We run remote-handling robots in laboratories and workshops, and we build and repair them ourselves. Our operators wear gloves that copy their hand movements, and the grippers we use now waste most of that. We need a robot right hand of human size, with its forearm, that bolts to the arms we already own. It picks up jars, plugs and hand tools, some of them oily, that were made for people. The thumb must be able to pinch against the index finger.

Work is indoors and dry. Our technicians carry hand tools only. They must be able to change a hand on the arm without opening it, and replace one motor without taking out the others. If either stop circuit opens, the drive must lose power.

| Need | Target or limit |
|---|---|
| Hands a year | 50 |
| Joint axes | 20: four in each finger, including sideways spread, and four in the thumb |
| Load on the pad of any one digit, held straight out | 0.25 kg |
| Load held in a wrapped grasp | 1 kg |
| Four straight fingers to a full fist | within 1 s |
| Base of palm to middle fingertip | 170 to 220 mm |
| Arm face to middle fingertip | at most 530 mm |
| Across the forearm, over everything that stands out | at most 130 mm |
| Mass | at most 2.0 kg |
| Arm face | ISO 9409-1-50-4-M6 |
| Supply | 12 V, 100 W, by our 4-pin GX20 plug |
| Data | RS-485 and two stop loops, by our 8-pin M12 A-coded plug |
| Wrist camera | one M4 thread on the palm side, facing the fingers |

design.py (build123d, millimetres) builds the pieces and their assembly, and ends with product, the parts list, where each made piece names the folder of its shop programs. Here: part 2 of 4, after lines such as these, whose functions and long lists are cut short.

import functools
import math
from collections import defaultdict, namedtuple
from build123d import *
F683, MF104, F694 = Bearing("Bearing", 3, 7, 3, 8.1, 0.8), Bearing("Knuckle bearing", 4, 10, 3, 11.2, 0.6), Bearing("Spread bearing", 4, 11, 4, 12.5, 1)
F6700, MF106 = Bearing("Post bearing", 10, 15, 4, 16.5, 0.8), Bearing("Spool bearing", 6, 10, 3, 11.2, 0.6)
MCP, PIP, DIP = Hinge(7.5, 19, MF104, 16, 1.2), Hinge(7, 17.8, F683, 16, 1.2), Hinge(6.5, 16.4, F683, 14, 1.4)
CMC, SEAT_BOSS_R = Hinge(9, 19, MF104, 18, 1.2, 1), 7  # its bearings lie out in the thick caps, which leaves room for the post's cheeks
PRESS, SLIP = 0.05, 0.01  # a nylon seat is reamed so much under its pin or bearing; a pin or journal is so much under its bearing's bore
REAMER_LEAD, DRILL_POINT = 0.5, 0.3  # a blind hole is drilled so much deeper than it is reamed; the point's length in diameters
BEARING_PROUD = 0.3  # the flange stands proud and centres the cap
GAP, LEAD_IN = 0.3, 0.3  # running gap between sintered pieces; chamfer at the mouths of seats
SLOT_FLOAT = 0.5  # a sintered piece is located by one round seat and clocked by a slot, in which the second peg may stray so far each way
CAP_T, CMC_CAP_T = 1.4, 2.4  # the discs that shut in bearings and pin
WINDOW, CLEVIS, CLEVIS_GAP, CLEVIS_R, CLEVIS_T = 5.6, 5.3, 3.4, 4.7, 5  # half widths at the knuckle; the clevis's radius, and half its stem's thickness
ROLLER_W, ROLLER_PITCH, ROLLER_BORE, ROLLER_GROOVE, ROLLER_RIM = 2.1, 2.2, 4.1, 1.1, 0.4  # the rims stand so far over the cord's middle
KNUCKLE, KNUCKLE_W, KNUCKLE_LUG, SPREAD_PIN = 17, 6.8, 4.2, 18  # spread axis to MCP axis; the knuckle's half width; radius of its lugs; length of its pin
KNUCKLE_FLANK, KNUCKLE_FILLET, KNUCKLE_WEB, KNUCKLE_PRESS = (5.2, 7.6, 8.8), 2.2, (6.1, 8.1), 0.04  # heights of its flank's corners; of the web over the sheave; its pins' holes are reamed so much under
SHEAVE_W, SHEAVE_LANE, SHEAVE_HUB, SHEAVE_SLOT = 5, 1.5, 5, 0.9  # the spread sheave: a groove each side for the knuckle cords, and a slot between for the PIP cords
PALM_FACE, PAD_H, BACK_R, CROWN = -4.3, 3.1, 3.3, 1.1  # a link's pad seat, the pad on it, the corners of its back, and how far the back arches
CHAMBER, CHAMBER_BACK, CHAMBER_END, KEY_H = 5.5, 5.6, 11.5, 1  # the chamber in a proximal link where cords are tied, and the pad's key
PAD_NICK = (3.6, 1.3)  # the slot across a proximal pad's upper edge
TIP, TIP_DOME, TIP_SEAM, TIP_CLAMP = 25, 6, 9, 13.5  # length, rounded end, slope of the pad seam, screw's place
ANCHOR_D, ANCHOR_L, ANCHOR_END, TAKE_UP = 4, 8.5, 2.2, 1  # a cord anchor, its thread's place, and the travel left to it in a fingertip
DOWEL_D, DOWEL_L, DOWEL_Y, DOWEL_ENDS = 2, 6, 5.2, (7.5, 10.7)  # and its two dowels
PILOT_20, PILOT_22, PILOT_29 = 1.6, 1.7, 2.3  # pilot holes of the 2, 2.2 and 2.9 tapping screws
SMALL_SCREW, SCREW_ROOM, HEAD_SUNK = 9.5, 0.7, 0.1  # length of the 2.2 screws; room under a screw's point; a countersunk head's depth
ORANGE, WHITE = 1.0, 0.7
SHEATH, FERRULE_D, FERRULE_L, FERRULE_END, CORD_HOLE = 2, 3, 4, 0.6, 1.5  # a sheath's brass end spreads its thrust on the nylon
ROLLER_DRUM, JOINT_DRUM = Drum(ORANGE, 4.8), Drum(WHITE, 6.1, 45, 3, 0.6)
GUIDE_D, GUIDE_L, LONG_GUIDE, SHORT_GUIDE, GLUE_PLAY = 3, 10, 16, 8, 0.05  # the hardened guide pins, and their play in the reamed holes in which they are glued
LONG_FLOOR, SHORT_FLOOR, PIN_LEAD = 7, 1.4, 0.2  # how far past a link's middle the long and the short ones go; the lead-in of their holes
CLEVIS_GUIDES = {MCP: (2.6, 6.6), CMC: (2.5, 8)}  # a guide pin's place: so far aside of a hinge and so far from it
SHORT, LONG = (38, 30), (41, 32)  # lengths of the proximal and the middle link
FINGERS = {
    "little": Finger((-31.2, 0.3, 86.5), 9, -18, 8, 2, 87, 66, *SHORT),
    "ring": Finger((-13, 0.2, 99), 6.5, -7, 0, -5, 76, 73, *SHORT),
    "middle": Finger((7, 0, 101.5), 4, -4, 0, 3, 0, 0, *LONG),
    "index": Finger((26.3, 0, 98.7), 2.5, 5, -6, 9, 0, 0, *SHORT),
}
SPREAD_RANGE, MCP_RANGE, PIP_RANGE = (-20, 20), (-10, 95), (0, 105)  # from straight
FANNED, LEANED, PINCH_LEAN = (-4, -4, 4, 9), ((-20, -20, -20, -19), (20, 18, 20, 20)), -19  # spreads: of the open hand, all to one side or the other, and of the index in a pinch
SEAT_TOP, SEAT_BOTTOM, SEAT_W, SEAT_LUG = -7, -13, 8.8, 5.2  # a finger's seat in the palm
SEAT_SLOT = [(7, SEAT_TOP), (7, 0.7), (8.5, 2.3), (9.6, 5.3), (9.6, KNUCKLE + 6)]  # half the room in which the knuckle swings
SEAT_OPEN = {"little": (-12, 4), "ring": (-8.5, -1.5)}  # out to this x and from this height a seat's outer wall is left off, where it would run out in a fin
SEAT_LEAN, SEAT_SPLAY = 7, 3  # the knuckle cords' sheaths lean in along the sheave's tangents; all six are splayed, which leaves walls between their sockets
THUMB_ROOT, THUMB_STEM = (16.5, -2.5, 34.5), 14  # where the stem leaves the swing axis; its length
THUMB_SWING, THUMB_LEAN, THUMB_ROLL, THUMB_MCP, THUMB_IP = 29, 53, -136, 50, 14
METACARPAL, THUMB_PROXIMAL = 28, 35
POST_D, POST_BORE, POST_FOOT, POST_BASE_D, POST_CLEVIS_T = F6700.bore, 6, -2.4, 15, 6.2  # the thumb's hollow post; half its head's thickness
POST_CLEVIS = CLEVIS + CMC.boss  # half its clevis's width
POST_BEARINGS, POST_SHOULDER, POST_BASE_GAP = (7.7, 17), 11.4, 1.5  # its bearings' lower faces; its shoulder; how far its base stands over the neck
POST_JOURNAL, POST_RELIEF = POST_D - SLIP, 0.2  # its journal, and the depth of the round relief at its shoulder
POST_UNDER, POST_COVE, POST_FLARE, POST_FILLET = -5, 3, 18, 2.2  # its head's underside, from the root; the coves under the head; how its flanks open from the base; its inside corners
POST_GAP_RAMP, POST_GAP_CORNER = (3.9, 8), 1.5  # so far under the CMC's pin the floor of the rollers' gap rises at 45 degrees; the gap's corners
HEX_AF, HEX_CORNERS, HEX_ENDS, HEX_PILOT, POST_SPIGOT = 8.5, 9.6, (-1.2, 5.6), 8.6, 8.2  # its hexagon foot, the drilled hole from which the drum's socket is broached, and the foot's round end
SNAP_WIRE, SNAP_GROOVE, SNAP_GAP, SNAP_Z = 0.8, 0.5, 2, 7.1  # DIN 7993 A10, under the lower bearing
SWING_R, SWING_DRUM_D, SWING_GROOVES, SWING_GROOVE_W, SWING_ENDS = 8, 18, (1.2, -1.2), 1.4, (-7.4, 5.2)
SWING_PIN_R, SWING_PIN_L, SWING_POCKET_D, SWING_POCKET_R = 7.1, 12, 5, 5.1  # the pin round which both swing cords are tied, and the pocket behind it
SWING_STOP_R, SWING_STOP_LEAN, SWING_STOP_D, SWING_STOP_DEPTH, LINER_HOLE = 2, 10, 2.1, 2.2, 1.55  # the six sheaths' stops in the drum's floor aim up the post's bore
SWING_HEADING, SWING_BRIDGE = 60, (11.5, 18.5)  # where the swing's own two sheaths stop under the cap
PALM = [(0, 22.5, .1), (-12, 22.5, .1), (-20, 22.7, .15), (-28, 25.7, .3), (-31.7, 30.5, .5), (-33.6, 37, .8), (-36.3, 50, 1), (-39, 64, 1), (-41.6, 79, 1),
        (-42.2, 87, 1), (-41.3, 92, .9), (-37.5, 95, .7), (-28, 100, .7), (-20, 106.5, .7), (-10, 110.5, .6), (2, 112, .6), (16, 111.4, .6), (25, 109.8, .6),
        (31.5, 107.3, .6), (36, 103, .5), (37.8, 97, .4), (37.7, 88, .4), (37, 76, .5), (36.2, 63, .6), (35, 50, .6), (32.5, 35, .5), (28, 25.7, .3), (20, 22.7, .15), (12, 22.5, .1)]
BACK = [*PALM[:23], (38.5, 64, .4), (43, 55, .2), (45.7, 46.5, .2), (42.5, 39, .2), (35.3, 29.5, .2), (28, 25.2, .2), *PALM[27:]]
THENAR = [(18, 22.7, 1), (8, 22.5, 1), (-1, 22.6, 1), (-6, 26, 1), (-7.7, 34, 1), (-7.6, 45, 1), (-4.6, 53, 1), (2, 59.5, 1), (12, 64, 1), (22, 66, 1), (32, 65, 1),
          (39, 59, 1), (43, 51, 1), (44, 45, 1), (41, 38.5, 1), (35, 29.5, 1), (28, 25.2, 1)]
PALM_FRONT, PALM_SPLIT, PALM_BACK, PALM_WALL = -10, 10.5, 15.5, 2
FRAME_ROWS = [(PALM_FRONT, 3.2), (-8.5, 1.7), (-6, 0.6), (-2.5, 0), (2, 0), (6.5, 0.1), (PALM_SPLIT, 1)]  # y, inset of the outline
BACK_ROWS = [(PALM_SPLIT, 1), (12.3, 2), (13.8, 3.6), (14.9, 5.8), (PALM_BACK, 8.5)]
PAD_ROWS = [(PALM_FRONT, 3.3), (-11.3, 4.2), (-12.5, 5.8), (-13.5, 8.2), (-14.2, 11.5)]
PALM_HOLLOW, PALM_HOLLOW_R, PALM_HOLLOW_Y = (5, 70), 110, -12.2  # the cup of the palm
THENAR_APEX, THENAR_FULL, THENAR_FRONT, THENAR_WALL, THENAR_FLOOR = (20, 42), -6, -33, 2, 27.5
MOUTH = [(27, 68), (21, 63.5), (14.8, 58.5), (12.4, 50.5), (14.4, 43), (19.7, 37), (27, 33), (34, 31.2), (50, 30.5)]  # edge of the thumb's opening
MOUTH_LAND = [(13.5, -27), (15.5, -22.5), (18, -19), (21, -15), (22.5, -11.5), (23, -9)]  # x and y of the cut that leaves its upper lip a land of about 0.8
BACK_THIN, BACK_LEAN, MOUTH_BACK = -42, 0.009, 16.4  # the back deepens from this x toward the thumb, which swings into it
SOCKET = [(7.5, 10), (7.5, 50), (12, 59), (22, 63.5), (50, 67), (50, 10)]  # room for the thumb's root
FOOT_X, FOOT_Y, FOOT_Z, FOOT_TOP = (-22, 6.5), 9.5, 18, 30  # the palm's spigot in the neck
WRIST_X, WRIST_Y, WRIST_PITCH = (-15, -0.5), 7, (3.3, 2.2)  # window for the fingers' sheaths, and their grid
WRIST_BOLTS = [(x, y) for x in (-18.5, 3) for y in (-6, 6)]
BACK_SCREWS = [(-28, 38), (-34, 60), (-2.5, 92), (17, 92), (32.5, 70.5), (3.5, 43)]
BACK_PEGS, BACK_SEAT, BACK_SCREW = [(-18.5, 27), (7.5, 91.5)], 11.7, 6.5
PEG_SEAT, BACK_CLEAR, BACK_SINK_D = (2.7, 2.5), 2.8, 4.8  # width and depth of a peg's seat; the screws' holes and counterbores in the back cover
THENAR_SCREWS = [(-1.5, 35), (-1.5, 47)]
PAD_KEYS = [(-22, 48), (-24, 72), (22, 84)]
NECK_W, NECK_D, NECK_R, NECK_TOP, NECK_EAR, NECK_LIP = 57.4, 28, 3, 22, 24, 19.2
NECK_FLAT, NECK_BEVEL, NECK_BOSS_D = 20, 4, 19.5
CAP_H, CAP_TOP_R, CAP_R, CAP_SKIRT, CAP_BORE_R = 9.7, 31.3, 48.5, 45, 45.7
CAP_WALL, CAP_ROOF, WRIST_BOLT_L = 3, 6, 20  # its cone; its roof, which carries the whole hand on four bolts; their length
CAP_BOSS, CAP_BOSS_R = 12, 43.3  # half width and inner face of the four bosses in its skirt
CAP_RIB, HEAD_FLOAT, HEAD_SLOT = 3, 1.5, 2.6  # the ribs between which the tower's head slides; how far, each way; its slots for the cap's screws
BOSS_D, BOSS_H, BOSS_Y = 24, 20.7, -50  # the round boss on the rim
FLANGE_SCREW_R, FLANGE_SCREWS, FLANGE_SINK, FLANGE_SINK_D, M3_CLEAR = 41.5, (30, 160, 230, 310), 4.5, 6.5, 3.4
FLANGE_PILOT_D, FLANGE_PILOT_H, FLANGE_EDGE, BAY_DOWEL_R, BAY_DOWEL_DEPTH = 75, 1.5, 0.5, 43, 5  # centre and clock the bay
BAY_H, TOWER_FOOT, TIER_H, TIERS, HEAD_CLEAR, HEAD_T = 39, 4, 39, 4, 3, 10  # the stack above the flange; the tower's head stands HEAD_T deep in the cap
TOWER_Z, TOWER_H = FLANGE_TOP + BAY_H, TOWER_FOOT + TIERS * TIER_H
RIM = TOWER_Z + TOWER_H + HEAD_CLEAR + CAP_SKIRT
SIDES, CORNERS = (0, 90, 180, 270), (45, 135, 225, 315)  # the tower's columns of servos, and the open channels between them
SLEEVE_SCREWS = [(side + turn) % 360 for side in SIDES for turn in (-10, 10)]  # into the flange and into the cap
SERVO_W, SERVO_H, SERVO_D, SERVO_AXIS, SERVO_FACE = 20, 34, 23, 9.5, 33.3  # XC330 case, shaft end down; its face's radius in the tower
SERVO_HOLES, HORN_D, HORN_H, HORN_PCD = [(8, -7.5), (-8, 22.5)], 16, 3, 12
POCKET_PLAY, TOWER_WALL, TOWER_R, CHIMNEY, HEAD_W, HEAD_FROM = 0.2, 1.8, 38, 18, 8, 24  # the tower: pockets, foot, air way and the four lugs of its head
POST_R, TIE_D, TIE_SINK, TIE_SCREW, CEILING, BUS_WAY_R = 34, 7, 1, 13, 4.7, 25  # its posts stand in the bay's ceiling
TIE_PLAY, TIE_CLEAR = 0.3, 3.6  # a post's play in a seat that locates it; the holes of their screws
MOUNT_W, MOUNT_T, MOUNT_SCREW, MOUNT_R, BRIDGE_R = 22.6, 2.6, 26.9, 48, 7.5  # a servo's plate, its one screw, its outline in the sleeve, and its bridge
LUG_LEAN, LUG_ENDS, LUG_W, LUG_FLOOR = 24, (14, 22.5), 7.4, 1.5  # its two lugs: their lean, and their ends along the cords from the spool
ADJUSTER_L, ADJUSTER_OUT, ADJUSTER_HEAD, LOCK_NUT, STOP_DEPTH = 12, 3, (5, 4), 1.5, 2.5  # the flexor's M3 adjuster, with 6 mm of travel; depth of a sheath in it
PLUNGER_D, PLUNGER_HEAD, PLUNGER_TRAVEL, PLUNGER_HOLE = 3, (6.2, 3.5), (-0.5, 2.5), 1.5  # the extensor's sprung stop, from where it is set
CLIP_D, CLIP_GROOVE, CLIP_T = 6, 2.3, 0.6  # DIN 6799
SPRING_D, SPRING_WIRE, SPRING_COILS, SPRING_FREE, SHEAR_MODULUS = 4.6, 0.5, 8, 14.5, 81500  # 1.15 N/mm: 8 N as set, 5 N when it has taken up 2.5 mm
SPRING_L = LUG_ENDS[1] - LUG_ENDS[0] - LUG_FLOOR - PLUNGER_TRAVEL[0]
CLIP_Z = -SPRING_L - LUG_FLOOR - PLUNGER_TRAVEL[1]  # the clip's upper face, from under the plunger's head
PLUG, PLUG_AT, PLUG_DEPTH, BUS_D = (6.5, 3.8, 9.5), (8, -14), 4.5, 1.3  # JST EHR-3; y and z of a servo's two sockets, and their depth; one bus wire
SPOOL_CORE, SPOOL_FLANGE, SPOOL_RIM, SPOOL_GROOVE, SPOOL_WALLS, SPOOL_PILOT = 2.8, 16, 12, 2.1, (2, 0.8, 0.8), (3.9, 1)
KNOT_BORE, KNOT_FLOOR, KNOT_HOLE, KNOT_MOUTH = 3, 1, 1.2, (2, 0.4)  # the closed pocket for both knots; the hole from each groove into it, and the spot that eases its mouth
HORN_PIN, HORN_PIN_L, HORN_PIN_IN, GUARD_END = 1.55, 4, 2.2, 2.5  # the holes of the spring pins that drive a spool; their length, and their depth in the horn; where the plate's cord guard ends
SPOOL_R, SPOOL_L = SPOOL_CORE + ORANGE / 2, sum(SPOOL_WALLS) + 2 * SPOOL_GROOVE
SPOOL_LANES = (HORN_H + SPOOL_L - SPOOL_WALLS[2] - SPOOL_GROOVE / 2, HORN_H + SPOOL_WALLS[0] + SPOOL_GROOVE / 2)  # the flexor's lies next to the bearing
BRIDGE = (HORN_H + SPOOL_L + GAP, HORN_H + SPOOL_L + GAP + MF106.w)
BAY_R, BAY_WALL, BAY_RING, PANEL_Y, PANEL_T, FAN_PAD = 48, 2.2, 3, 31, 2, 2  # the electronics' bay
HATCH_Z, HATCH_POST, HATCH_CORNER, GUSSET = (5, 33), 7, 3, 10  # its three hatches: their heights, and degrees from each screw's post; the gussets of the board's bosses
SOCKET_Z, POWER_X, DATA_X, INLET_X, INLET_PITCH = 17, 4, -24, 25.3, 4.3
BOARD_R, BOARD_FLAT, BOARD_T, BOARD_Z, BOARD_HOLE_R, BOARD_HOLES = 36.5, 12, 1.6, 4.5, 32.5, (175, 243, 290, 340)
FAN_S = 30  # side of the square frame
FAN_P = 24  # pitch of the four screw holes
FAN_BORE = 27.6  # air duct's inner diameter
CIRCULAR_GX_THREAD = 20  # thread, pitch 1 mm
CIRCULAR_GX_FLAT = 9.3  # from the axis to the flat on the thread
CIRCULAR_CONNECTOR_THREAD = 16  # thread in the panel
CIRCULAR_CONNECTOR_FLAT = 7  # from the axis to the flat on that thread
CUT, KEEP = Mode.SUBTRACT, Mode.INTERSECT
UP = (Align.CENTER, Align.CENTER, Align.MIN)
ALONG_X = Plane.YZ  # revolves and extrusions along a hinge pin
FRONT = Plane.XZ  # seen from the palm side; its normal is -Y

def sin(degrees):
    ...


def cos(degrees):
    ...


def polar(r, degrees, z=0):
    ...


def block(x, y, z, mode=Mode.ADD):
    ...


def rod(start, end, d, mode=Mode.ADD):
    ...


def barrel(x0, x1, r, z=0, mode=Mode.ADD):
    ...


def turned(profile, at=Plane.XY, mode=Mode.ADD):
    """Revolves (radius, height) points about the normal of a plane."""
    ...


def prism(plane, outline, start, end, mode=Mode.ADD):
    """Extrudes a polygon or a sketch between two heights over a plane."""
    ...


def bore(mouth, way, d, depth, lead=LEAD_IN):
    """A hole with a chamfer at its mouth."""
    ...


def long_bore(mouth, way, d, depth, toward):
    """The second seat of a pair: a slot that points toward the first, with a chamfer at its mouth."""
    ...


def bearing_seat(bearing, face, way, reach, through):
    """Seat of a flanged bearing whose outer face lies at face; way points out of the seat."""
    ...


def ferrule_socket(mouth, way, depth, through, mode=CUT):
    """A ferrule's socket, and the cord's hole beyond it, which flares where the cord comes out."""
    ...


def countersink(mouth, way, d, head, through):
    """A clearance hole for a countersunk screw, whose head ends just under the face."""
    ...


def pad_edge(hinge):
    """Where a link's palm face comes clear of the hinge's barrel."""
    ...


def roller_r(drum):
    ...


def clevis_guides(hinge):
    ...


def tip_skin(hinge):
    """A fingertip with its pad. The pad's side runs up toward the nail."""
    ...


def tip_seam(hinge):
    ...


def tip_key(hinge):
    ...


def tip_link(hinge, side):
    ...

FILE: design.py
def pad_side(start, end):
    """A pad seen from the side: its ends fall away so that neighbouring pads just meet in a full fist."""
    y = PALM_FACE
    with BuildSketch() as side:
        with BuildLine():
            Polyline((y - 0.6, start), (5, start), (5, end), (y - 0.6, end))
            SagittaArc((y - 0.6, end), (y - PAD_H - 0.4, end - 4), -0.45)
            Line((y - PAD_H - 0.4, end - 4), (y - PAD_H - 0.4, start + 4))
            SagittaArc((y - PAD_H - 0.4, start + 4), (y - 0.6, start), -0.45)
        make_face()
    return side.sketch


def tip_pad(hinge):
    with BuildPart() as pad:
        add(tip_skin(hinge))
        prism(tip_seam(hinge), [(-15, -15), (15, -15), (15, 30), (-15, 30)], -15, 0, CUT)
        prism(ALONG_X, pad_side(pad_edge(hinge) + 0.3, TIP + 10), -12, 12, KEEP)
        with Locations(tip_seam(hinge)):
            rod((0, tip_key(hinge), 0.3), (0, tip_key(hinge), -KEY_H - 0.5), 3)
    return pad.part


@functools.cache
def make_fingertip():
    return tip_link(DIP, 1)


@functools.cache
def make_thumb_tip():
    return tip_link(PIP, -1)


@functools.cache
def make_fingertip_pad():
    return tip_pad(DIP)


@functools.cache
def make_thumb_tip_pad():
    return tip_pad(PIP)


def link_pad(length, lower, upper, anchor=0):
    """anchor: the side of the cord anchor whose slot it shuts; without one it shuts a chamber."""
    with BuildPart() as pad:
        for z, hinge in ((0, lower), (length, upper)):
            half = hinge.width / 2 - 0.1
            with BuildSketch(Plane.XY.offset(z)):
                with BuildLine():
                    Line((-half, PALM_FACE), (half, PALM_FACE))
                    Bezier((half, PALM_FACE), (half - 0.1, PALM_FACE - PAD_H * 4 / 3), (0.1 - half, PALM_FACE - PAD_H * 4 / 3), (-half, PALM_FACE))
                make_face()
        loft(ruled=True)
        prism(ALONG_X, pad_side(pad_edge(lower) + 0.1, length - pad_edge(upper) - 0.1), -12, 12, KEEP)
        if not anchor:
            y, z = PALM_FACE - 0.9, pad_edge(lower)
            prism(ALONG_X, [(y, 0), (y, z + 1.8), (y - PAD_H, z + 3), (y - PAD_H, 0)], -4.8, 4.8, CUT)  # recess over the cords' mouth
            if lower is MCP:
                with BuildSketch(FRONT):  # a nick for the needle that turns the coupling cords
                    with Locations((0, length - pad_edge(upper))):
                        SlotOverall(*PAD_NICK, rotation=90)
                extrude(amount=10, mode=CUT)
            block((0.1 - CHAMBER, CHAMBER - 0.1), (PALM_FACE, PALM_FACE + KEY_H), (CHAMBER_END + 0.1, length - CHAMBER_END - 0.1))  # key
        else:
            block((-anchor * (ANCHOR_END - 0.1), anchor * (ANCHOR_L - ANCHOR_END)), (PALM_FACE, PALM_FACE + KEY_H), ((length - ANCHOR_D) / 2, (length + ANCHOR_D) / 2))  # key
    return pad.part


@functools.cache
def make_proximal_pad():
    return link_pad(SHORT[0], MCP, PIP)


@functools.cache
def make_long_proximal_pad():
    return link_pad(LONG[0], MCP, PIP)


@functools.cache
def make_metacarpal_pad():
    return link_pad(METACARPAL, CMC, MCP)


@functools.cache
def make_middle_pad():
    return link_pad(SHORT[1], PIP, DIP, -1)


@functools.cache
def make_long_middle_pad():
    return link_pad(LONG[1], PIP, DIP, -1)


@functools.cache
def make_thumb_pad():
    return link_pad(THUMB_PROXIMAL, MCP, PIP, 1)


def joint_cap(hinge, thickness=CAP_T):
    with BuildPart() as cap:
        Cylinder(hinge.radius - 0.1, thickness, align=UP)
        fillet(cap.edges().group_by(Axis.Z)[-1], thickness / 3)
        Cylinder(hinge.bearing.flange / 2 + 0.1, hinge.boss + BEARING_PROUD + GAP, align=UP, mode=CUT)
        if hinge.boss:
            Cylinder(SEAT_BOSS_R + GAP, hinge.boss + 0.1, align=UP, mode=CUT)
    return cap.part


@functools.cache
def make_large_cap():
    return joint_cap(MCP)


@functools.cache
def make_medium_cap():
    return joint_cap(PIP)


@functools.cache
def make_small_cap():
    return joint_cap(DIP)


@functools.cache
def make_thumb_root_cap():
    return joint_cap(CMC, CMC_CAP_T)


def cord_roller(drum):
    root, half = drum.radius - drum.cord / 2, ROLLER_GROOVE / 2
    with BuildPart() as roller:
        Cylinder(roller_r(drum), ROLLER_W)
        turned([(root, -half), (root + 2, -half), (root + 2, half), (root, half)], mode=CUT)
        Cylinder(ROLLER_BORE / 2, ROLLER_W, mode=CUT)
    return roller.part


@functools.cache
def make_roller():
    return cord_roller(ROLLER_DRUM)


@functools.cache
def make_thumb_roller():
    return cord_roller(JOINT_DRUM)


@functools.cache
def make_spread_sheave():
    """It gives the knuckle cords the same lever at every spread. Both flexors slide over it as the finger bends, so it is polished."""
    root, half = ROLLER_DRUM.radius - ORANGE / 2, ROLLER_GROOVE / 2
    with BuildPart() as sheave:
        Cylinder(roller_r(ROLLER_DRUM), SHEAVE_W)
        for z, r, w in ((-SHEAVE_LANE, root, half), (0, SHEAVE_HUB / 2, SHEAVE_SLOT / 2), (SHEAVE_LANE, root, half)):
            turned([(r, z - w), (6, z - w), (6, z + w), (r, z + w)], mode=CUT)
        Cylinder(ROLLER_BORE / 2, SHEAVE_W, mode=CUT)
    return sheave.part


@functools.cache
def make_cord_anchor():
    """A smooth bar round which cords are tied, with the thread of its screw across one end."""
    with BuildPart() as anchor:
        rod((0, 0, -ANCHOR_END), (0, 0, ANCHOR_L - ANCHOR_END), ANCHOR_D)
        rod((0, -ANCHOR_D, 0), (0, ANCHOR_D, 0), 2.5, CUT)
    return anchor.part


THUMB_CMC = Rot(X=THUMB_LEAN) * Rot(Z=THUMB_ROLL) * Pos(0, 0, THUMB_STEM)  # the CMC hinge, from the post's own origin
POST_BEND = 8  # radius of the cords' way from the post into its stem


def post_way():
    """Points and directions of that way, from below."""
    reach, stem = POST_BEND * math.tan(math.radians(THUMB_LEAN / 2)), Vector(0, -sin(THUMB_LEAN), cos(THUMB_LEAN))
    return [(Vector(0, 0, POST_FOOT - THUMB_ROOT[2]), Vector(0, 0, 1)), (Vector(0, 0, -reach), Vector(0, 0, 1)), (stem * reach, stem), (stem * (THUMB_STEM - 9.7), stem)]


def post_channel():
    """The middle of that way from the top of the bore to the rollers' gap, in the CMC hinge's frame."""
    _, (start, up), (end, stem), _ = post_way()
    with BuildLine() as path:
        TangentArc(start, end, tangent=up)
        Line(end, stem * (THUMB_STEM - POST_GAP_RAMP[0]))
    return THUMB_CMC.inverse() * path.wire()


def post_outline():
    """The post's head seen along the CMC's pin. Its hood keeps the cords on their rollers, and stops the link."""
    z = CLEVIS_GUIDES[CMC][1]
    half = [(POST_CLEVIS_T, -z - 2), (POST_CLEVIS_T, 2 - z), (CLEVIS_R, -2), (CLEVIS_R, 0)]
    inside = [(-CLEVIS_R, -2), (CLEVIS_R, 0), (POST_CLEVIS_T, 2 - z)]
    with BuildSketch() as shape:
        Circle(CMC.radius)
        Rectangle(12, 12, align=(Align.MIN, Align.MAX), mode=KEEP)
        Polygon(*half, *((-u, v) for u, v in half[::-1]), align=None)
        Circle(CLEVIS_R)
        fillet([shape.vertices().sort_by_distance(corner)[0] for corner in inside], POST_FILLET)
    return shape.sketch


def post_cove(normal, half):
    """Cuts an overhanging side of the post's head, so far from the stem's middle. It runs out into the base in a cove."""
    out, low = Vector(normal.X, normal.Y).normalized(), POST_UNDER - POST_COVE
    side = lambda z: ((half - normal.Z * z) / normal.dot(out), z)
    with BuildSketch() as room:
        Polygon(side(low), (30, low), (30, 20), side(20), align=None)
        fillet(room.vertices().sort_by(Axis.X)[0], POST_COVE)
    prism(Plane((0, 0, 0), x_dir=out, z_dir=out.cross(Vector(0, 0, 1))), room.sketch, -30, 30, CUT)


def post_elbow():
    """The head's stem, from the base to the guide pins. Its back is rounded with the base."""
    touch = Vector(polar(POST_BASE_D / 2, POST_FLARE))
    far = touch + Vector(polar(25, POST_FLARE - 90))
    with BuildSketch() as plan:
        with BuildLine():
            ThreePointArc((touch.X, touch.Y), (0, POST_BASE_D / 2), (-touch.X, touch.Y))
            Polyline((-touch.X, touch.Y), (-far.X, far.Y), (far.X, far.Y), (touch.X, touch.Y))
        make_face()
    with BuildPart() as elbow:
        prism(Plane.XY, plan.sketch, POST_UNDER, 20)
        rod((0, 0, NECK_TOP + POST_BASE_GAP - THUMB_ROOT[2]), (0, 0, POST_UNDER), POST_BASE_D)
        with Locations(THUMB_CMC):
            block((-POST_CLEVIS, 30), (-POST_CLEVIS_T, 30), (-40, 2 - CLEVIS_GUIDES[CMC][1]), KEEP)
        post_cove(THUMB_CMC.x_axis.direction, POST_CLEVIS)
        post_cove(THUMB_CMC.y_axis.direction, POST_CLEVIS_T)
    return elbow.part


def post_gap():
    """The room for three rollers between the cheeks, in the CMC hinge's frame."""
    floor, (near, far) = roller_r(JOINT_DRUM) + GAP, POST_GAP_RAMP
    with BuildPart() as gap:
        for y, z in ((floor, near), (floor + near - far, far), (-10, far)):
            with BuildSketch(FRONT.offset(-y)):
                RectangleRounded(2 * CLEVIS_GAP, 2 * z, POST_GAP_CORNER)
        loft(ruled=True)
    return gap.part


def post_trough():
    """The round-bottomed channel in which the liners lie round the bend, in the same frame. It is open to the palm side, and the cords pull them into its floor."""
    path = post_channel()
    with BuildPart() as trough:
        with BuildSketch(Plane(path @ 0, z_dir=path % 0)):
            Circle(POST_BORE / 2)
        sweep(path=path)
        with Locations(Plane(path @ 0, z_dir=(0, -1, 0))):
            Sphere(POST_BORE / 2)
            Cylinder(POST_BORE / 2, 12, align=UP)
        thicken([Face.extrude(edge, (0, -12, 0)) for edge in path.edges()], POST_BORE / 2, both=True)
    return trough.part


def post_grooves():
    """Height and root diameter of the journal's round grooves: the snap ring's, and the relief at the shoulder."""
    return [(SNAP_Z, POST_D - SNAP_WIRE), (POST_BEARINGS[1] + F6700.w - SNAP_GROOVE, POST_D - 2 * POST_RELIEF)]


def post_holes():
    """(mouth, direction, diameter, depth, lead-in) of the holes of its hinge pin and two guide pins, in the same frame."""
    return [((POST_CLEVIS, 0, 0), (-1, 0, 0), CMC.bearing.bore - KNUCKLE_PRESS, 2 * POST_CLEVIS, LEAD_IN),
            *(((-POST_CLEVIS, y, z), (1, 0, 0), GUIDE_D + GLUE_PLAY, 2 * POST_CLEVIS + 0.5, PIN_LEAD) for y, z in clevis_guides(CMC))]


@functools.cache
def make_thumb_post():
    """It carries the whole thumb on a hollow journal, so it is turned and milled from aluminium."""
    foot, shoulder = POST_FOOT - THUMB_ROOT[2], POST_BEARINGS[1] + F6700.w - THUMB_ROOT[2]
    r, base, (low, high) = POST_JOURNAL / 2, NECK_TOP + POST_BASE_GAP - THUMB_ROOT[2], (z - THUMB_ROOT[2] for z in HEX_ENDS)
    with BuildPart() as post:
        turned([(0, foot), (POST_SPIGOT / 2, foot), (POST_SPIGOT / 2, low), (HEX_CORNERS / 2, low + 0.7), (HEX_CORNERS / 2, high), (0, high)])
        with BuildSketch(Plane.XY.offset(foot)):
            RegularPolygon((HEX_AF - GLUE_PLAY) / 2, 6, major_radius=False, rotation=30)
        extrude(amount=high - foot, mode=KEEP)
        turned([(0, high), (HEX_CORNERS / 2, high), (r, high + LEAD_IN), (r, shoulder), (POST_SHOULDER / 2, shoulder), (POST_SHOULDER / 2, base), (0, base)])
        for z, root in post_grooves():
            with Locations((0, 0, z - THUMB_ROOT[2])):
                Torus(root / 2 + SNAP_GROOVE, SNAP_GROOVE, mode=CUT)
        add(post_elbow())
        prism(Plane(THUMB_CMC * ALONG_X.location), post_outline(), -POST_CLEVIS, POST_CLEVIS)
        bore((0, 0, foot), (0, 0, 1), POST_BORE, post_way()[1][0].Z - foot)
        add(THUMB_CMC * post_trough(), mode=CUT)
        add(THUMB_CMC * post_gap(), mode=CUT)
        with Locations(THUMB_CMC):
            for hole in post_holes():
                bore(*hole)
    return post.part


def thumb_stop(lane, side):
    """The mouth, under the swing drum, of the stop for one of the thumb's six sheaths; Z runs along its cord."""
    floor = POST_FOOT - SWING_ENDS[0]
    return Rot(Z=THUMB_ROLL + side * (90 - 60 * lane)) * Pos(SWING_STOP_R + floor * math.tan(math.radians(SWING_STOP_LEAN)), 0, SWING_ENDS[0]) * Rot(Y=-SWING_STOP_LEAN)


def thumb_stops():
    return [thumb_stop(lane, side) for lane in (-1, 0, 1) for side in (-1, 1)]


@functools.cache
def make_swing_drum():
    """A cup that is bonded on the post's hexagon, which carries its torque. The coils of the thumb's sheaths push on its floor, and the floor on the post, so that the bearings take none of that thrust.
    Their PTFE liners run on unbroken, through the floor and the post."""
    (low, top), r = SWING_ENDS, HEX_PILOT / 2
    with BuildPart() as drum:
        turned([(0, low), (SWING_DRUM_D / 2, low), (SWING_DRUM_D / 2, top), (POST_D / 2, top), (r, top + r - POST_D / 2), (r, POST_FOOT), (0, POST_FOOT)])
        with BuildSketch(Plane.XY.offset(HEX_ENDS[0])):
            RegularPolygon(HEX_AF / 2, 6, major_radius=False, rotation=30)
        extrude(amount=top - HEX_ENDS[0], mode=CUT)
        for z in SWING_GROOVES:
            root, w = SWING_R - WHITE / 2, SWING_GROOVE_W / 2
            turned([(root, z - w), (10, z - w), (10, z + w), (root, z + w)], mode=CUT)
        with Locations(*thumb_stops()):
            rod((0, 0, -1), (0, 0, SWING_STOP_DEPTH), SWING_STOP_D, CUT)
            rod((0, 0, 0), (0, 0, POST_FOOT - low + 1), LINER_HOLE, CUT)
        rod((-SWING_POCKET_R, 0, 0), (-SWING_DRUM_D, 0, 0), SWING_POCKET_D, CUT)
        rod((-SWING_PIN_R, 0, low), (-SWING_PIN_R, 0, top), DOWEL_D, CUT)
    return drum.part

# ---------------------------------------------------------------- palm
HAND = Pos(0, 0, RIM)


def seat_place(finger):
    return Pos(finger.root) * Rot(Z=finger.yaw) * Rot(Y=finger.tilt)


def seat_sheaths():
    """(place of its socket's mouth, cord, x and y side) of a finger's six sheaths, in order across the seat. Each aims at the spread sheave."""
    outer = (ROLLER_DRUM.radius - SEAT_BOTTOM * sin(SEAT_LEAN)) / cos(SEAT_LEAN)
    splay = -SEAT_BOTTOM * sin(SEAT_SPLAY)
    orange = lambda s, side: (Pos(s * outer, side * (SHEAVE_LANE + splay), SEAT_BOTTOM) * Rot(Y=-s * SEAT_LEAN) * Rot(X=side * SEAT_SPLAY), ORANGE, s, side)
    white = lambda s: (Pos(s * ((SHEAVE_HUB + WHITE) / 2 - splay), 0, SEAT_BOTTOM) * Rot(Y=s * SEAT_SPLAY), WHITE, s, s)
    return [orange(-1, -1), orange(-1, 1), white(-1), white(1), orange(1, -1), orange(1, 1)]


def outline(points, y, inset=0.0, wall=0.0, shrink=1.0, lean=0.0):
    """A closed curve through the points at depth y, drawn in by inset (as each point's weight says) and wall, and shrunk toward the thenar's apex."""
    n, spots, run = len(points), [], [0.0]
    for k, (x, z, weight) in enumerate(points):
        before, after = points[k - 1], points[(k + 1) % n]
        along = Vector(x - before[0], z - before[1]).normalized() + Vector(after[0] - x, after[1] - z).normalized()
        spot = Vector(x, z) + Vector(along.Y, -along.X).normalized() * (inset * weight + wall)
        spot = Vector(THENAR_APEX) + (spot - Vector(THENAR_APEX)) * shrink
        spots.append((spot.X, y + lean * (y - PALM_SPLIT) * (spot.X - BACK_THIN), spot.Y))
        run.append(run[-1] + math.dist((x, z), after[:2]))
    slopes = [(Vector(spots[(k + 1) % n]) - Vector(spots[k - 1])) / (run[k + 1] - run[k] + run[k or n] - run[(k or n) - 1]) for k in range(n)]
    joints = [round(n * k / 4) for k in range(5)]
    return Wire([Edge.make_spline([spots[k % n] for k in range(a, b + 1)], [slopes[a], slopes[b % n]], parameters=run[a:b + 1], scale=False) for a, b in zip(joints, joints[1:])])


def pillow(points, rows, wall=0.0, lean=0.0):
    return Solid.make_loft([outline(points, y, inset, wall, lean=lean) for y, inset in rows])


@functools.cache
def thenar_body(wall):
    """The ball of the thumb; with a wall, the room inside it."""
    depth = THENAR_FULL - THENAR_FRONT - wall
    rows = [(y, 1) for y in (PALM_SPLIT + 1, 6, 0, THENAR_FULL)] + [(THENAR_FULL - depth * sin(a), cos(a)) for a in (12, 24, 36, 48, 60, 71, 81)]
    return Solid.make_loft([outline(THENAR, y, 0, wall, shrink) for y, shrink in rows])


def mouth_sketch():
    with BuildSketch() as mouth:
        with BuildLine():
            Spline(*MOUTH)
            Polyline(MOUTH[-1], (MOUTH[-1][0], MOUTH[0][1]), MOUTH[0])
        make_face()
    return mouth.sketch


def land_sketch():
    """What is taken off the mouth's upper lip, seen from above."""
    with BuildSketch() as land:
        with BuildLine():
            Spline(*MOUTH_LAND)
            Polyline(MOUTH_LAND[-1], (MOUTH[0][0], MOUTH_LAND[-1][1]), (MOUTH[0][0], MOUTH_LAND[0][1]), MOUTH_LAND[0])
        make_face()
    return land.sketch


def socket_sketch(grown):
    with BuildSketch() as socket:
        Polygon(*SOCKET, align=None)
        if grown:
            offset(amount=grown, kind=Kind.INTERSECTION)
    return socket.sketch


def fist_room(finger):
    """What a finger needs in front of its knuckle when it is bent right down."""
    for spread in sorted({finger.shut, finger.spread if finger.mcp else PINCH_LEAN if finger is FINGERS["index"] else finger.shut}):
        with Locations(seat_place(finger) * Rot(Y=spread) * Pos(0, 0, KNUCKLE)):
            prism(ALONG_X, [(0, 0), (-5.3, -5.9), (-8, -8.3), (-20, -9.4), (-20, 6), (0, 6)], -10.3, 10.3, CUT)


@functools.cache
def seat_room():
    with BuildPart() as room:
        prism(FRONT, SEAT_SLOT + [(-x, z) for x, z in SEAT_SLOT[::-1]], -SEAT_LUG, SEAT_LUG)
        for spread in (SPREAD_RANGE[0], 0, SPREAD_RANGE[1]):
            with Locations(Rot(Y=spread)):
                barrel(-MCP.width / 2 - 0.6, MCP.width / 2 + 0.6, MCP.radius + 0.4, KNUCKLE)
        for at, *_ in seat_sheaths():
            with Locations(at):
                ferrule_socket((0, 0, 0), (0, 0, 1), FERRULE_L, SEAT_TOP - SEAT_BOTTOM + 0.2, Mode.ADD)
    return room.part


@functools.cache
def make_palm_frame():
    inner = PALM_FRONT + PALM_WALL
    seats = [seat_place(finger) for finger in FINGERS.values()]
    with BuildPart() as bridge:  # the solid arch that carries the fingers' seats
        with Locations(*seats):
            block((-14, 14), (-20, 20), (SEAT_BOTTOM, 30))
            block((-SEAT_W, SEAT_W), (-21, 21), (SEAT_BOTTOM - 20, SEAT_BOTTOM + 0.05), CUT)
    with BuildPart() as hollow:
        add(pillow(PALM, [(inner, 2), *FRAME_ROWS[2:-1], (PALM_SPLIT + 1, 1.3)], PALM_WALL))
        add(bridge.part, mode=CUT)
        prism(FRONT, socket_sketch(PALM_WALL), -15, 15, CUT)
        block((-40, 10), (-15, 15), (10, FOOT_TOP), CUT)
        for x, z in BACK_SCREWS:
            rod((x, -15, z), (x, 15, z), 5.6, CUT)
            if abs(x) > 25:
                block((x, math.copysign(45, x)), (-15, 15), (z - 1.5, z + 1.5), CUT)
    with BuildPart() as frame:
        add(pillow(PALM, FRAME_ROWS))
        add(hollow.part, mode=CUT)
        prism(FRONT, socket_sketch(0), -15, 15, CUT)
        with BuildSketch(Plane.XY.offset(FOOT_Z)):
            with Locations((sum(FOOT_X) / 2, 0)):
                RectangleRounded(FOOT_X[1] - FOOT_X[0], 2 * FOOT_Y, 2)
        extrude(amount=7)
        chamfer(frame.faces().sort_by(Axis.Z)[0].edges(), 0.4)
        block(WRIST_X, (-WRIST_Y, WRIST_Y), (FOOT_Z - 1, FOOT_TOP + 1), CUT)
        for x, y in WRIST_BOLTS:
            bore((x, y, FOOT_Z), (0, 0, 1), 4, 7.5)
        for finger in FINGERS.values():
            add(seat_place(finger) * seat_room(), mode=CUT)
            fist_room(finger)
            with Locations(seat_place(finger)):
                for s in (-1, 1):
                    bearing_seat(F694, (0, s * (SEAT_LUG + F694.w), 0), (0, s, 0), 6, F694.w + 1)
        for name, (x, z) in SEAT_OPEN.items():
            with Locations(seat_place(FINGERS[name])):
                block((x, 0), (-SEAT_LUG, SEAT_LUG), (z, KNUCKLE), CUT)
        for x, z in BACK_SCREWS:
            bore((x, PALM_SPLIT, z), (0, -1, 0), PILOT_22, PALM_SPLIT - BACK_SEAT + BACK_SCREW + SCREW_ROOM)
        low, high = ((x, PALM_SPLIT, z) for x, z in BACK_PEGS)
        bore(low, (0, -1, 0), *PEG_SEAT)
        long_bore(high, (0, -1, 0), *PEG_SEAT, low)
        for places, d in ((THENAR_SCREWS, 2.4), (PAD_KEYS, 5.2)):
            for x, z in places:
                rod((x, PALM_FRONT - 1, z), (x, inner + 0.1, z), d, CUT)
    return frame.part


@functools.cache
def make_back_cover():
    seats = [seat_place(finger) for finger in FINGERS.values()]
    with BuildPart() as hollow:
        add(pillow(BACK, [(PALM_SPLIT - 1, 0.6), (11.7, 1.8), (12.8, 3.2), (PALM_BACK - 1.4, 5.8)], PALM_WALL, BACK_LEAN))
        prism(FRONT, socket_sketch(PALM_WALL) - socket_sketch(0), -25, 0, CUT)  # a rib shuts the palm off from the thumb's socket
        for places, d in ((BACK_SCREWS, 7), (BACK_PEGS, 4.5)):
            for x, z in places:
                rod((x, 5, z), (x, 25, z), d, CUT)
        with Locations(*seats):
            rod((0, 5, 0), (0, 25, 0), 4.5, CUT)
    with BuildPart() as cover:
        add(pillow(BACK, BACK_ROWS, lean=BACK_LEAN))
        add(hollow.part, mode=CUT)
        with Locations(*seats):
            rod((0, SPREAD_PIN / 2 + 0.4, 0), (0, PALM_SPLIT + 1.5, 0), 3.8)  # keeps the spread pin from walking out
        prism(FRONT, [(SOCKET[3][0], MOUTH[-2][1]), *SOCKET[3:5], (SOCKET[4][0], MOUTH[-2][1])], -MOUTH_BACK, 0, CUT)
        for x, z in BACK_SCREWS:
            rod((x, 5, z), (x, 25, z), BACK_CLEAR, CUT)
            rod((x, BACK_SEAT, z), (x, 25, z), BACK_SINK_D, CUT)
        for x, z in BACK_PEGS:
            turned([(0, -0.5), (1.25, -0.5), (1.25, 1.7), (0.95, 2), (0, 2)], Plane((x, PALM_SPLIT, z), z_dir=(0, -1, 0)))
    return cover.part


@functools.cache
def make_thenar_cover():
    with BuildPart() as hollow:
        add(Pos(0, 0.01, 0) * thenar_body(THENAR_WALL))
        block((-20, 60), (-40, 20), (0, THENAR_FLOOR), CUT)
        for x, z in THENAR_SCREWS:
            rod((x, 0, z), (x, -40, z), 5.4, CUT)  # screw bosses
            block((-20, x), (-40, 0), (z - 2.7, z + 2.7), CUT)
    with BuildPart() as beside_frame:
        block((-20, 60), (PALM_FRONT, 20), (0, 80))
        prism(FRONT, socket_sketch(-0.2), GAP - PALM_SPLIT, 20, CUT)
    with BuildPart() as cover:
        add(thenar_body(0))
        add(beside_frame.part, mode=CUT)
        add(hollow.part, mode=CUT)
        prism(FRONT, mouth_sketch(), -20, 40, CUT)
        prism(Plane.XY, land_sketch(), MOUTH[3][1], MOUTH[0][1], CUT)
        block((28, 50), (PALM_FRONT + 1, 20), (MOUTH[-1][1] - 0.7, 40), CUT)  # room for the root's cap as the thumb swings out
        x, y, _ = THUMB_ROOT
        clear = POST_BASE_D / 2 + 0.7
        rod((x, y, 15), (x, y, THENAR_FLOOR + 0.5), 2 * clear, CUT)
        block((0, x + clear), (y - 2, 20), (15, THENAR_FLOOR + 0.5), CUT)
        block((0, x), (PALM_FRONT + 0.01, 20), (15, THENAR_FLOOR + 0.5), CUT)
        for x, z in THENAR_SCREWS:
            bore((x, PALM_FRONT, z), (0, -1, 0), PILOT_22, SMALL_SCREW - PALM_WALL + SCREW_ROOM)
    return cover.part


@functools.cache
def palm_pad_skin():
    with BuildPart() as skin:
        add(pillow(PALM, PAD_ROWS))
        with Locations(Pos(PALM_HOLLOW[0], PALM_HOLLOW_Y - PALM_HOLLOW_R, PALM_HOLLOW[1]) * Rot(Z=180)):
            Sphere(PALM_HOLLOW_R, mode=CUT)
        for finger in FINGERS.values():
            fist_room(finger)
    return skin.part


def thenar_edge():
    """The pad's edge round the thenar cover."""
    with BuildSketch() as edge:
        add(Face(FRONT.to_local_coords(outline(THENAR, 0, 0, -0.2, 0.99))))
        Polygon((-3, 10), (-3, 26), (22, 62), (50, 65), (50, 10), align=None)
    return edge.sketch


@functools.cache
def make_palm_pad():
    with BuildPart() as pad:
        add(palm_pad_skin())
        prism(FRONT, thenar_edge(), 0, 20, CUT)
        for x, z in PAD_KEYS:
            rod((x, PALM_FRONT - 0.5, z), (x, PALM_FRONT + 1.6, z), 5)
    return pad.part


# ---------------------------------------------------------------- neck and cap
def wrist_holes(z0, z1):
    block(WRIST_X, (-WRIST_Y, WRIST_Y), (z0, z1), CUT)
    for x, y in WRIST_BOLTS:
        rod((x, y, z0), (x, y, z1), M3_CLEAR, CUT)


@functools.cache
def make_neck():
    x, y, _ = THUMB_ROOT
    low, high = POST_BEARINGS
    with BuildPart() as cradle:
        for depth, lip, ear in ((NECK_D / 2 + 0.01, NECK_LIP, NECK_EAR - 0.3), (NECK_D / 2 - NECK_BEVEL, NECK_TOP, NECK_EAR + 0.4), (0, NECK_TOP, NECK_EAR + 0.4)):
            with BuildSketch(FRONT.offset(depth)):
                Polygon((-NECK_FLAT, lip), (NECK_FLAT, lip), (NECK_W / 2, ear), (NECK_W / 2, 30), (-NECK_W / 2, 30), (-NECK_W / 2, ear), align=None)
        loft(ruled=True)
        mirror(about=FRONT)
    with BuildPart() as neck:
        with BuildSketch(Plane.XY.offset(CAP_H)):
            RectangleRounded(NECK_W - 0.02, NECK_D, NECK_R)
        extrude(amount=NECK_EAR - CAP_H)
        add(cradle.part, mode=CUT)
        turned([(0, low), (NECK_BOSS_D / 2 - 0.4, low), (NECK_BOSS_D / 2, low + 0.4), (NECK_BOSS_D / 2, CAP_H + 1), (0, CAP_H + 1)], Plane((x, y, 0)))  # pilot
        with BuildSketch(Plane.XY.offset(FOOT_Z)):
            with Locations((sum(FOOT_X) / 2, 0)):
                RectangleRounded(FOOT_X[1] - FOOT_X[0] + 0.4, 2 * FOOT_Y + 0.4, 2)
        extrude(amount=10, mode=CUT)
        wrist_holes(0, 30)
        for z, s in ((low, -1), (high + F6700.w, 1)):
            bearing_seat(F6700, (x, y, z), (0, 0, s), 5, 8)
    return neck.part


def swing_lanes():
    """Where the two swing cords leave the drum: X points along each cord, to its sheath."""
    return [Pos(*THUMB_ROOT[:2], z) * Rot(Z=SWING_HEADING) * Pos(0, s * SWING_R, 0) for s, z in zip((1, -1), SWING_GROOVES)]


@functools.cache
def make_wrist_cap():
    roof, cone, head, slot = CAP_H - CAP_ROOF, CAP_H - CAP_WALL, HEAD_T - CAP_SKIRT, HEAD_W / 2 + POCKET_PLAY
    with BuildPart() as bosses:  # each takes two of the sleeve's screws, and guides a lug of the tower's head between two ribs
        turned([(CAP_BOSS_R, -CAP_SKIRT), (CAP_R, -CAP_SKIRT), (CAP_R, head + 5), (CAP_BOSS_R, head + 1.5)])
        with PolarLocations(0, 4):
            block((CAP_BOSS, 50), (CAP_BOSS, 50), (-CAP_SKIRT, 0), CUT)
            block((0, CAP_BOSS_R), (-slot, slot), (-CAP_SKIRT, 0), CUT)
            for s in (-1, 1):
                rib = [(slot, head), (slot, 0.5 - CAP_SKIRT), (slot + 0.5, -CAP_SKIRT), (slot + CAP_RIB, -CAP_SKIRT), (slot + CAP_RIB, head)]
                prism(Plane.YZ, [(s * y, z) for y, z in rib], CAP_BOSS_R - CAP_RIB, CAP_BOSS_R + 1)
    with BuildPart() as hollow:
        turned([(0, cone), (CAP_TOP_R - 0.8, cone), (CAP_BORE_R, -1.3), (CAP_BORE_R, -CAP_SKIRT + 0.5), (CAP_BORE_R + 0.5, -CAP_SKIRT), (0, -CAP_SKIRT)])
        split(bisect_by=Plane.XY.offset(roof), keep=Keep.BOTTOM)
        add(bosses.part, mode=CUT)
        rod((0, BOSS_Y, -2.5), (0, BOSS_Y, CAP_H), BOSS_D + 5, CUT)
        with Locations(Pos(*THUMB_ROOT[:2], 0) * Rot(Z=SWING_HEADING)):
            block(SWING_BRIDGE, (-SWING_R - 3, SWING_R + 3), (-4, 10), CUT)
    with BuildPart() as cap:
        turned([(0, CAP_H), (CAP_TOP_R, CAP_H), (CAP_R, 0), (CAP_R, -CAP_SKIRT + 0.8), (CAP_R - 0.5, -CAP_SKIRT), (0, -CAP_SKIRT)])
        turned([(0, 0), (BOSS_D / 2, 0), (BOSS_D / 2, 0.7 - BOSS_H), (BOSS_D / 2 - 0.7, -BOSS_H), (0, -BOSS_H)], Plane((0, BOSS_Y, 0)))
        rod((0, BOSS_Y, 0), (0, BOSS_Y, CAP_H), BOSS_D, CUT)
        add(hollow.part, mode=CUT)
        bore((0, BOSS_Y - 3, 0), (0, 0, -1), 5, 7)  # insert for a wrist camera
        rod((0, BOSS_Y, -9), (0, BOSS_Y, 2 - BOSS_H), BOSS_D - 5, CUT)
        rod((0, BOSS_Y - 5, -12), (0, BOSS_Y - 5, -BOSS_H), 7, CUT)  # lets the powder out of the boss, and warm air out of the cap
        wrist_holes(0, 20)
        bore((*THUMB_ROOT[:2], CAP_H), (0, 0, -1), NECK_BOSS_D + 0.3, CAP_ROOF + 1)
        for lane in swing_lanes():
            with Locations(lane):
                ferrule_socket((SWING_BRIDGE[1], 0, 0), (-1, 0, 0), FERRULE_L, SWING_BRIDGE[1] - SWING_BRIDGE[0])
        for turn in SIDES:
            countersink(polar(CAP_R, turn, head - HEAD_T / 2), polar(-1, turn), 2.2, 3.8, 1.3)
            rod(polar(CAP_R, turn, head - HEAD_T / 2), polar(CAP_BOSS_R, turn, head - HEAD_T / 2), PILOT_22, CUT)
        for turn in SLEEVE_SCREWS:
            bore(polar(CAP_R, turn, head - HEAD_T / 2), polar(-1, turn), 4, 6)
    return cap.part


# ---------------------------------------------------------------- forearm
def shaft_z(tier):
    """Height of a servo's shaft in the tower."""
    return TOWER_H - (tier + 1) * TIER_H + POCKET_PLAY + SERVO_AXIS


def servo_place(n):
    """A servo's frame in the product: origin on its face, Z outward along its shaft, Y up."""
    return Rot(Z=SIDES[n // TIERS]) * Plane((SERVO_FACE, 0, TOWER_Z + shaft_z(n % TIERS)), x_dir=(0, 1, 0), z_dir=(1, 0, 0)).location


def cord_of(drive):
    return ORANGE if drive.split()[1] in ("mcp", "spread") and "thumb" not in drive else WHITE


def lug_place(second):
    """In the servo's frame: where its flexor or extensor leaves the spool, Z along the cord and Y toward the servo."""
    s = 1 if second else -1
    return Rot(Z=-s * LUG_LEAN) * Pos(s * SPOOL_R, 0, SPOOL_LANES[second]) * Rot(X=-90)


def bus_ways(z0, z1):
    with BuildSketch() as ways:
        with PolarLocations(BUS_WAY_R, 4, CORNERS[0]):
            SlotOverall(11, 6.5, rotation=90)
    prism(Plane.XY, ways.sketch, z0, z1, CUT)


@functools.cache
def make_servo_tower():
    """Four columns of four pockets round an air way. Plugs and sheaths lie in the open channels between the columns.
    The half shells alone set the cap's height: the head slides in the cap, whose four screws stand in its slots and only keep it from coming out."""
    half, lug = SERVO_W / 2 + POCKET_PLAY, CAP_BOSS_R - GAP
    wide, top, (y, z) = half + TOWER_WALL, TOWER_H + HEAD_CLEAR + HEAD_T, PLUG_AT
    with BuildPart() as column:
        block((half, SERVO_FACE), (-wide, wide), (TOWER_FOOT, TOWER_H))
        block((wide + 1, HEAD_FROM - 2), (3 - half, half - 3), (TOWER_FOOT, TOWER_H), CUT)
        for tier in range(TIERS):
            with Locations((0, 0, shaft_z(tier))):
                block((0, 50), (-half, half), (-SERVO_AXIS - POCKET_PLAY, SERVO_H - SERVO_AXIS + POCKET_PLAY), CUT)
                block((SERVO_FACE + z - PLUG[2] / 2 - 1, SERVO_FACE + z + PLUG[2] / 2 + 2), (-wide, wide), (y - 4.5, y + 4.5), CUT)
                bore((SERVO_FACE, 0, MOUNT_SCREW), (-1, 0, 0), PILOT_22, SMALL_SCREW - MOUNT_T + SCREW_ROOM)
        prism(FRONT, [(HEAD_FROM, TOWER_H - 1), (SERVO_FACE, TOWER_H - 1), (SERVO_FACE, TOWER_H + GAP), (lug, TOWER_H + HEAD_CLEAR),
                      (lug, top - 0.5), (lug - 0.5, top), (SERVO_FACE, top)], -HEAD_W / 2, HEAD_W / 2)
        with BuildSketch(Plane.YZ.offset(CAP_R)):
            with Locations((0, top - HEAD_T / 2)):
                SlotCenterToCenter(2 * HEAD_FLOAT, HEAD_SLOT, rotation=90)
        extrude(amount=-SMALL_SCREW - SCREW_ROOM, mode=CUT)
    with BuildPart() as tower:
        Cylinder(TOWER_R, TOWER_FOOT, align=UP)
        Cylinder(FAN_BORE / 2, TOWER_FOOT, align=UP, mode=CUT)
        bus_ways(0, TOWER_FOOT)
        with PolarLocations(0, 4):
            add(column.part)
        for tier in range(TIERS):
            with BuildSketch(Plane.XY.offset(TOWER_H - tier * TIER_H)):
                Rectangle(2 * wide, 2 * wide)
                Rectangle(CHIMNEY, CHIMNEY, mode=CUT)
            extrude(amount=SERVO_H + 2 * POCKET_PLAY - TIER_H)
        with PolarLocations(POST_R, 4, CORNERS[0]):
            turned([(0, -TIE_SINK), (TIE_D / 2 - 0.3, -TIE_SINK), (TIE_D / 2, 0.3 - TIE_SINK), (TIE_D / 2, 10), (0, 10)])
            bore((0, 0, -TIE_SINK), (0, 0, 1), PILOT_29, TIE_SCREW - CEILING + TIE_SINK + SCREW_ROOM)
    return tower.part


@functools.cache
def make_servo_plate():
    """In the servo's frame. Its bridge carries the spool's outer end and its lugs stop both sheaths, so the cords load neither the tower nor, for the most part, the servo."""
    (low, high), w, top = LUG_ENDS, LUG_W / 2, TIER_H - SERVO_AXIS - 2 * POCKET_PLAY
    half = [tuple((lug_place(1) * Pos(x, 0, z)).position)[:2] for x, z in ((-w, low), (w, low), (w, high), (-w, high))]
    with BuildPart() as plate:
        with BuildSketch():
            with Locations((0, SERVO_H / 2 - SERVO_AXIS)):
                RectangleRounded(MOUNT_W, SERVO_H, 1)
            with Locations((0, top - 4)):
                RectangleRounded(9, 8, 2)
        extrude(amount=MOUNT_T)
        prism(Plane.XY, half + [(-x, y) for x, y in half[::-1]], 0, BRIDGE[1])
        with BuildSketch(Plane.XY.offset(BRIDGE[0])):
            Circle(BRIDGE_R)
            Rectangle(2 * BRIDGE_R - 3, half[0][1] + 1, align=(Align.CENTER, Align.MIN))
        extrude(amount=MF106.w)
        with BuildSketch(Plane.XY.offset(BRIDGE[0])):  # the guard lies closer round the spool's rims than half a cord, so a slack turn stays in its groove
            Circle(BRIDGE_R)
            Circle(SPOOL_RIM / 2 + GAP, mode=CUT)
            with Locations((0, GUARD_END)):
                Rectangle(20, 10, align=(Align.CENTER, Align.MIN), mode=CUT)
        extrude(amount=SPOOL_WALLS[0] - SPOOL_L)
        rod((0, -20, -SERVO_FACE), (0, 40, -SERVO_FACE), 2 * MOUNT_R, KEEP)
        block((-3.5, 3.5), (half[0][1] + 2, 25), (MOUNT_T, BRIDGE[0]), CUT)
        rod((0, 0, 0), (0, 0, MOUNT_T), SPOOL_FLANGE + 2 * GAP, CUT)
        bearing_seat(MF106, (0, 0, BRIDGE[1]), (0, 0, 1), 1, MF106.w)
        for x, y in SERVO_HOLES:
            rod((x, y, 0), (x, y, MOUNT_T), 2.2, CUT)
            rod((x, y, MOUNT_T), (x, y, BRIDGE[1]), 4.2, CUT)
        countersink((0, MOUNT_SCREW, MOUNT_T), (0, 0, -1), 2.2, 3.8, MOUNT_T)
        with Locations(lug_place(0)):
            bore((0, 0, high), (0, 0, -1), 4, 6)
            rod((0, 0, low - 1), (0, 0, high), M3_CLEAR, CUT)
        with Locations(lug_place(1)):
            rod((0, 0, low + LUG_FLOOR), (0, 0, high), SPRING_D + 0.4, CUT)
            rod((0, 0, low - 1), (0, 0, high), PLUNGER_D + GAP, CUT)
    return plate.part


@functools.cache
def make_spool():
    """One cord winds on as its partner pays out. Each goes in through the floor of its groove, is knotted at the journal's open end, and is drawn back until the knot
    lies in the bore, clear of all that moves. The journal runs in the bridge of the servo's plate."""
    inner, rim, journal, end = SPOOL_WALLS[0], SPOOL_RIM / 2, (MF106.bore - SLIP) / 2, BRIDGE[1] - HORN_H
    (d, h), (mouth, sunk) = SPOOL_PILOT, KNOT_MOUTH
    with BuildPart() as spool:
        turned([(0, -h), (d / 2, -h), (d / 2, 0), (SPOOL_FLANGE / 2, 0), (SPOOL_FLANGE / 2, inner), (rim, inner), (rim, SPOOL_L), (journal, SPOOL_L),
                (journal, end - LEAD_IN), (journal - LEAD_IN, end), (KNOT_BORE / 2, end), (KNOT_BORE / 2, KNOT_FLOOR), (0, KNOT_FLOOR)])
        for z in (lane - HORN_H for lane in SPOOL_LANES):
            turned([(SPOOL_CORE, z - SPOOL_GROOVE / 2), (rim, z - SPOOL_GROOVE / 2), (rim, z + SPOOL_GROOVE / 2), (SPOOL_CORE, z + SPOOL_GROOVE / 2)], mode=CUT)
            turned([(0, 0), (mouth / 2, 0), (mouth / 2, sunk), (KNOT_HOLE / 2, sunk + DRILL_POINT * (mouth - KNOT_HOLE)), (KNOT_HOLE / 2, SPOOL_CORE), (0, SPOOL_CORE)],
                   Plane((0, SPOOL_CORE, z), z_dir=(0, -1, 0)), CUT)
        with GridLocations(HORN_PCD, 0, 2, 1):
            rod((0, 0, 0), (0, 0, inner), HORN_PIN, CUT)
    return spool.part


@functools.cache
def make_plunger():
    """The extensor's sheath stands on it. The spring takes up stretch and creep; a pull of over 9 N seats its head on the lug."""
    (d, h), r, groove, hole, end = PLUNGER_HEAD, PLUNGER_D / 2, CLIP_GROOVE / 2, PLUNGER_HOLE / 2, CLIP_Z - CLIP_T - 0.9
    with BuildPart() as plunger:
        turned([(hole, end), (r, end), (r, CLIP_Z - CLIP_T - 0.1), (groove, CLIP_Z - CLIP_T - 0.1), (groove, CLIP_Z), (r, CLIP_Z), (r, 0), (d / 2, 0), (d / 2, h),
                (SHEATH / 2 + 0.05, h), (SHEATH / 2 + 0.05, h - STOP_DEPTH), (hole, h - STOP_DEPTH)])
    return plunger.part


@functools.cache
def make_spring():
    with BuildPart() as spring:
        Cylinder(SPRING_D / 2, SPRING_L, align=UP)
        Cylinder(SPRING_D / 2 - SPRING_WIRE, SPRING_L, align=UP, mode=CUT)
    return spring.part


def fan_screws():
    return [(x, y) for x in (-FAN_P / 2, FAN_P / 2) for y in (-FAN_P / 2, FAN_P / 2)]

@functools.cache
def make_bay():
    """The board's plugs and fuses are reached through three hatches, which the half shells cover."""
    roof = BAY_H - CEILING
    with BuildPart() as hollow:
        Cylinder(BAY_R - BAY_WALL, roof, align=UP)
        block((-50, 50), (PANEL_Y - PANEL_T, 50), (0, roof), CUT)
        Cylinder(BAY_R, BAY_RING, align=UP, mode=CUT)
        block((-FAN_S / 2, FAN_S / 2), (-FAN_S / 2, FAN_S / 2), (roof - FAN_PAD, roof), CUT)
        for turn in FLANGE_SCREWS:
            with Locations(Rot(Z=turn)):
                rod((FLANGE_SCREW_R, 0, 0), (FLANGE_SCREW_R, 0, roof), 9, CUT)
                block((FLANGE_SCREW_R, BAY_R), (-4.5, 4.5), (0, roof), CUT)
        for turn in BOARD_HOLES:
            with Locations(Rot(Z=turn)):
                rod((BOARD_HOLE_R, 0, BOARD_Z + BOARD_T), (BOARD_HOLE_R, 0, roof), 5.5, CUT)
                prism(FRONT, [(BOARD_HOLE_R, roof), (BOARD_HOLE_R, roof - 2 * GUSSET), (BOARD_HOLE_R + GUSSET, roof)], -0.9, 0.9, CUT)
    with BuildPart() as bay:
        Cylinder(BAY_R, BAY_H, align=UP)
        block((-50, 50), (PANEL_Y, 50), (BAY_RING, roof), CUT)
        add(hollow.part, mode=CUT)
        for start, end in zip(FLANGE_SCREWS[1:], (*FLANGE_SCREWS[2:], FLANGE_SCREWS[0] + 360)):
            add(sector((start + end) / 2, end - start - 2 * HATCH_POST, (BAY_R - BAY_WALL - 0.5, BAY_R + 1), HATCH_Z, HATCH_CORNER), mode=CUT)
        bore((0, 0, 0), (0, 0, 1), FLANGE_PILOT_D + 0.2, BAY_RING)  # the foot ring sits on the flange's pilot
        long_bore((BAY_DOWEL_R, 0, 0), (0, 0, 1), GUIDE_D + 0.2, BAY_RING + 0.5, (0, 0, 0))
        near, left, far, right = (polar(POST_R, turn, BAY_H) for turn in CORNERS)  # one post locates the tower, the far one clocks it, and the other two only stand in their seats
        bore(near, (0, 0, -1), TIE_D + TIE_PLAY, TIE_SINK)
        long_bore(far, (0, 0, -1), TIE_D + TIE_PLAY, TIE_SINK, near)
        for seat in (left, right):
            bore(seat, (0, 0, -1), TIE_D + TIE_PLAY + 2 * SLOT_FLOAT, TIE_SINK)
        with PolarLocations(POST_R, 4, CORNERS[0]):
            rod((0, 0, BAY_H), (0, 0, roof), TIE_CLEAR, CUT)
        bus_ways(roof - FAN_PAD, BAY_H)
        rod((0, 0, roof - FAN_PAD), (0, 0, BAY_H), FAN_BORE, CUT)
        for x, y in fan_screws():
            bore((x, y, roof - FAN_PAD), (0, 0, 1), PILOT_29, FAN_PAD + CEILING)
        for turn in FLANGE_SCREWS:
            bore(polar(FLANGE_SCREW_R, turn), (0, 0, 1), 4, 7.5)
        for turn in BOARD_HOLES:
            bore(polar(BOARD_HOLE_R, turn, BOARD_Z + BOARD_T), (0, 0, 1), PILOT_22, SMALL_SCREW - BOARD_T + SCREW_ROOM)
        with BuildSketch() as panel:
            for x, d, flat in ((POWER_X, CIRCULAR_GX_THREAD, CIRCULAR_GX_FLAT), (DATA_X, CIRCULAR_CONNECTOR_THREAD, CIRCULAR_CONNECTOR_FLAT)):
                with Locations((x, SOCKET_Z)):
                    Circle(d / 2 + 0.15)
                with Locations((x, SOCKET_Z - flat - 0.15)):  # a flat keeps each socket from turning
                    Rectangle(d, 2, align=(Align.CENTER, Align.MAX), mode=CUT)
            with Locations((INLET_X, SOCKET_Z + 1.5)):
                with GridLocations(INLET_PITCH, 0, 4, 1):
                    SlotOverall(26, 3, rotation=90)  # the fan breathes in here
        prism(FRONT, panel.sketch, -PANEL_Y - 1, PANEL_T - PANEL_Y + 0.5, CUT)
    return bay.part
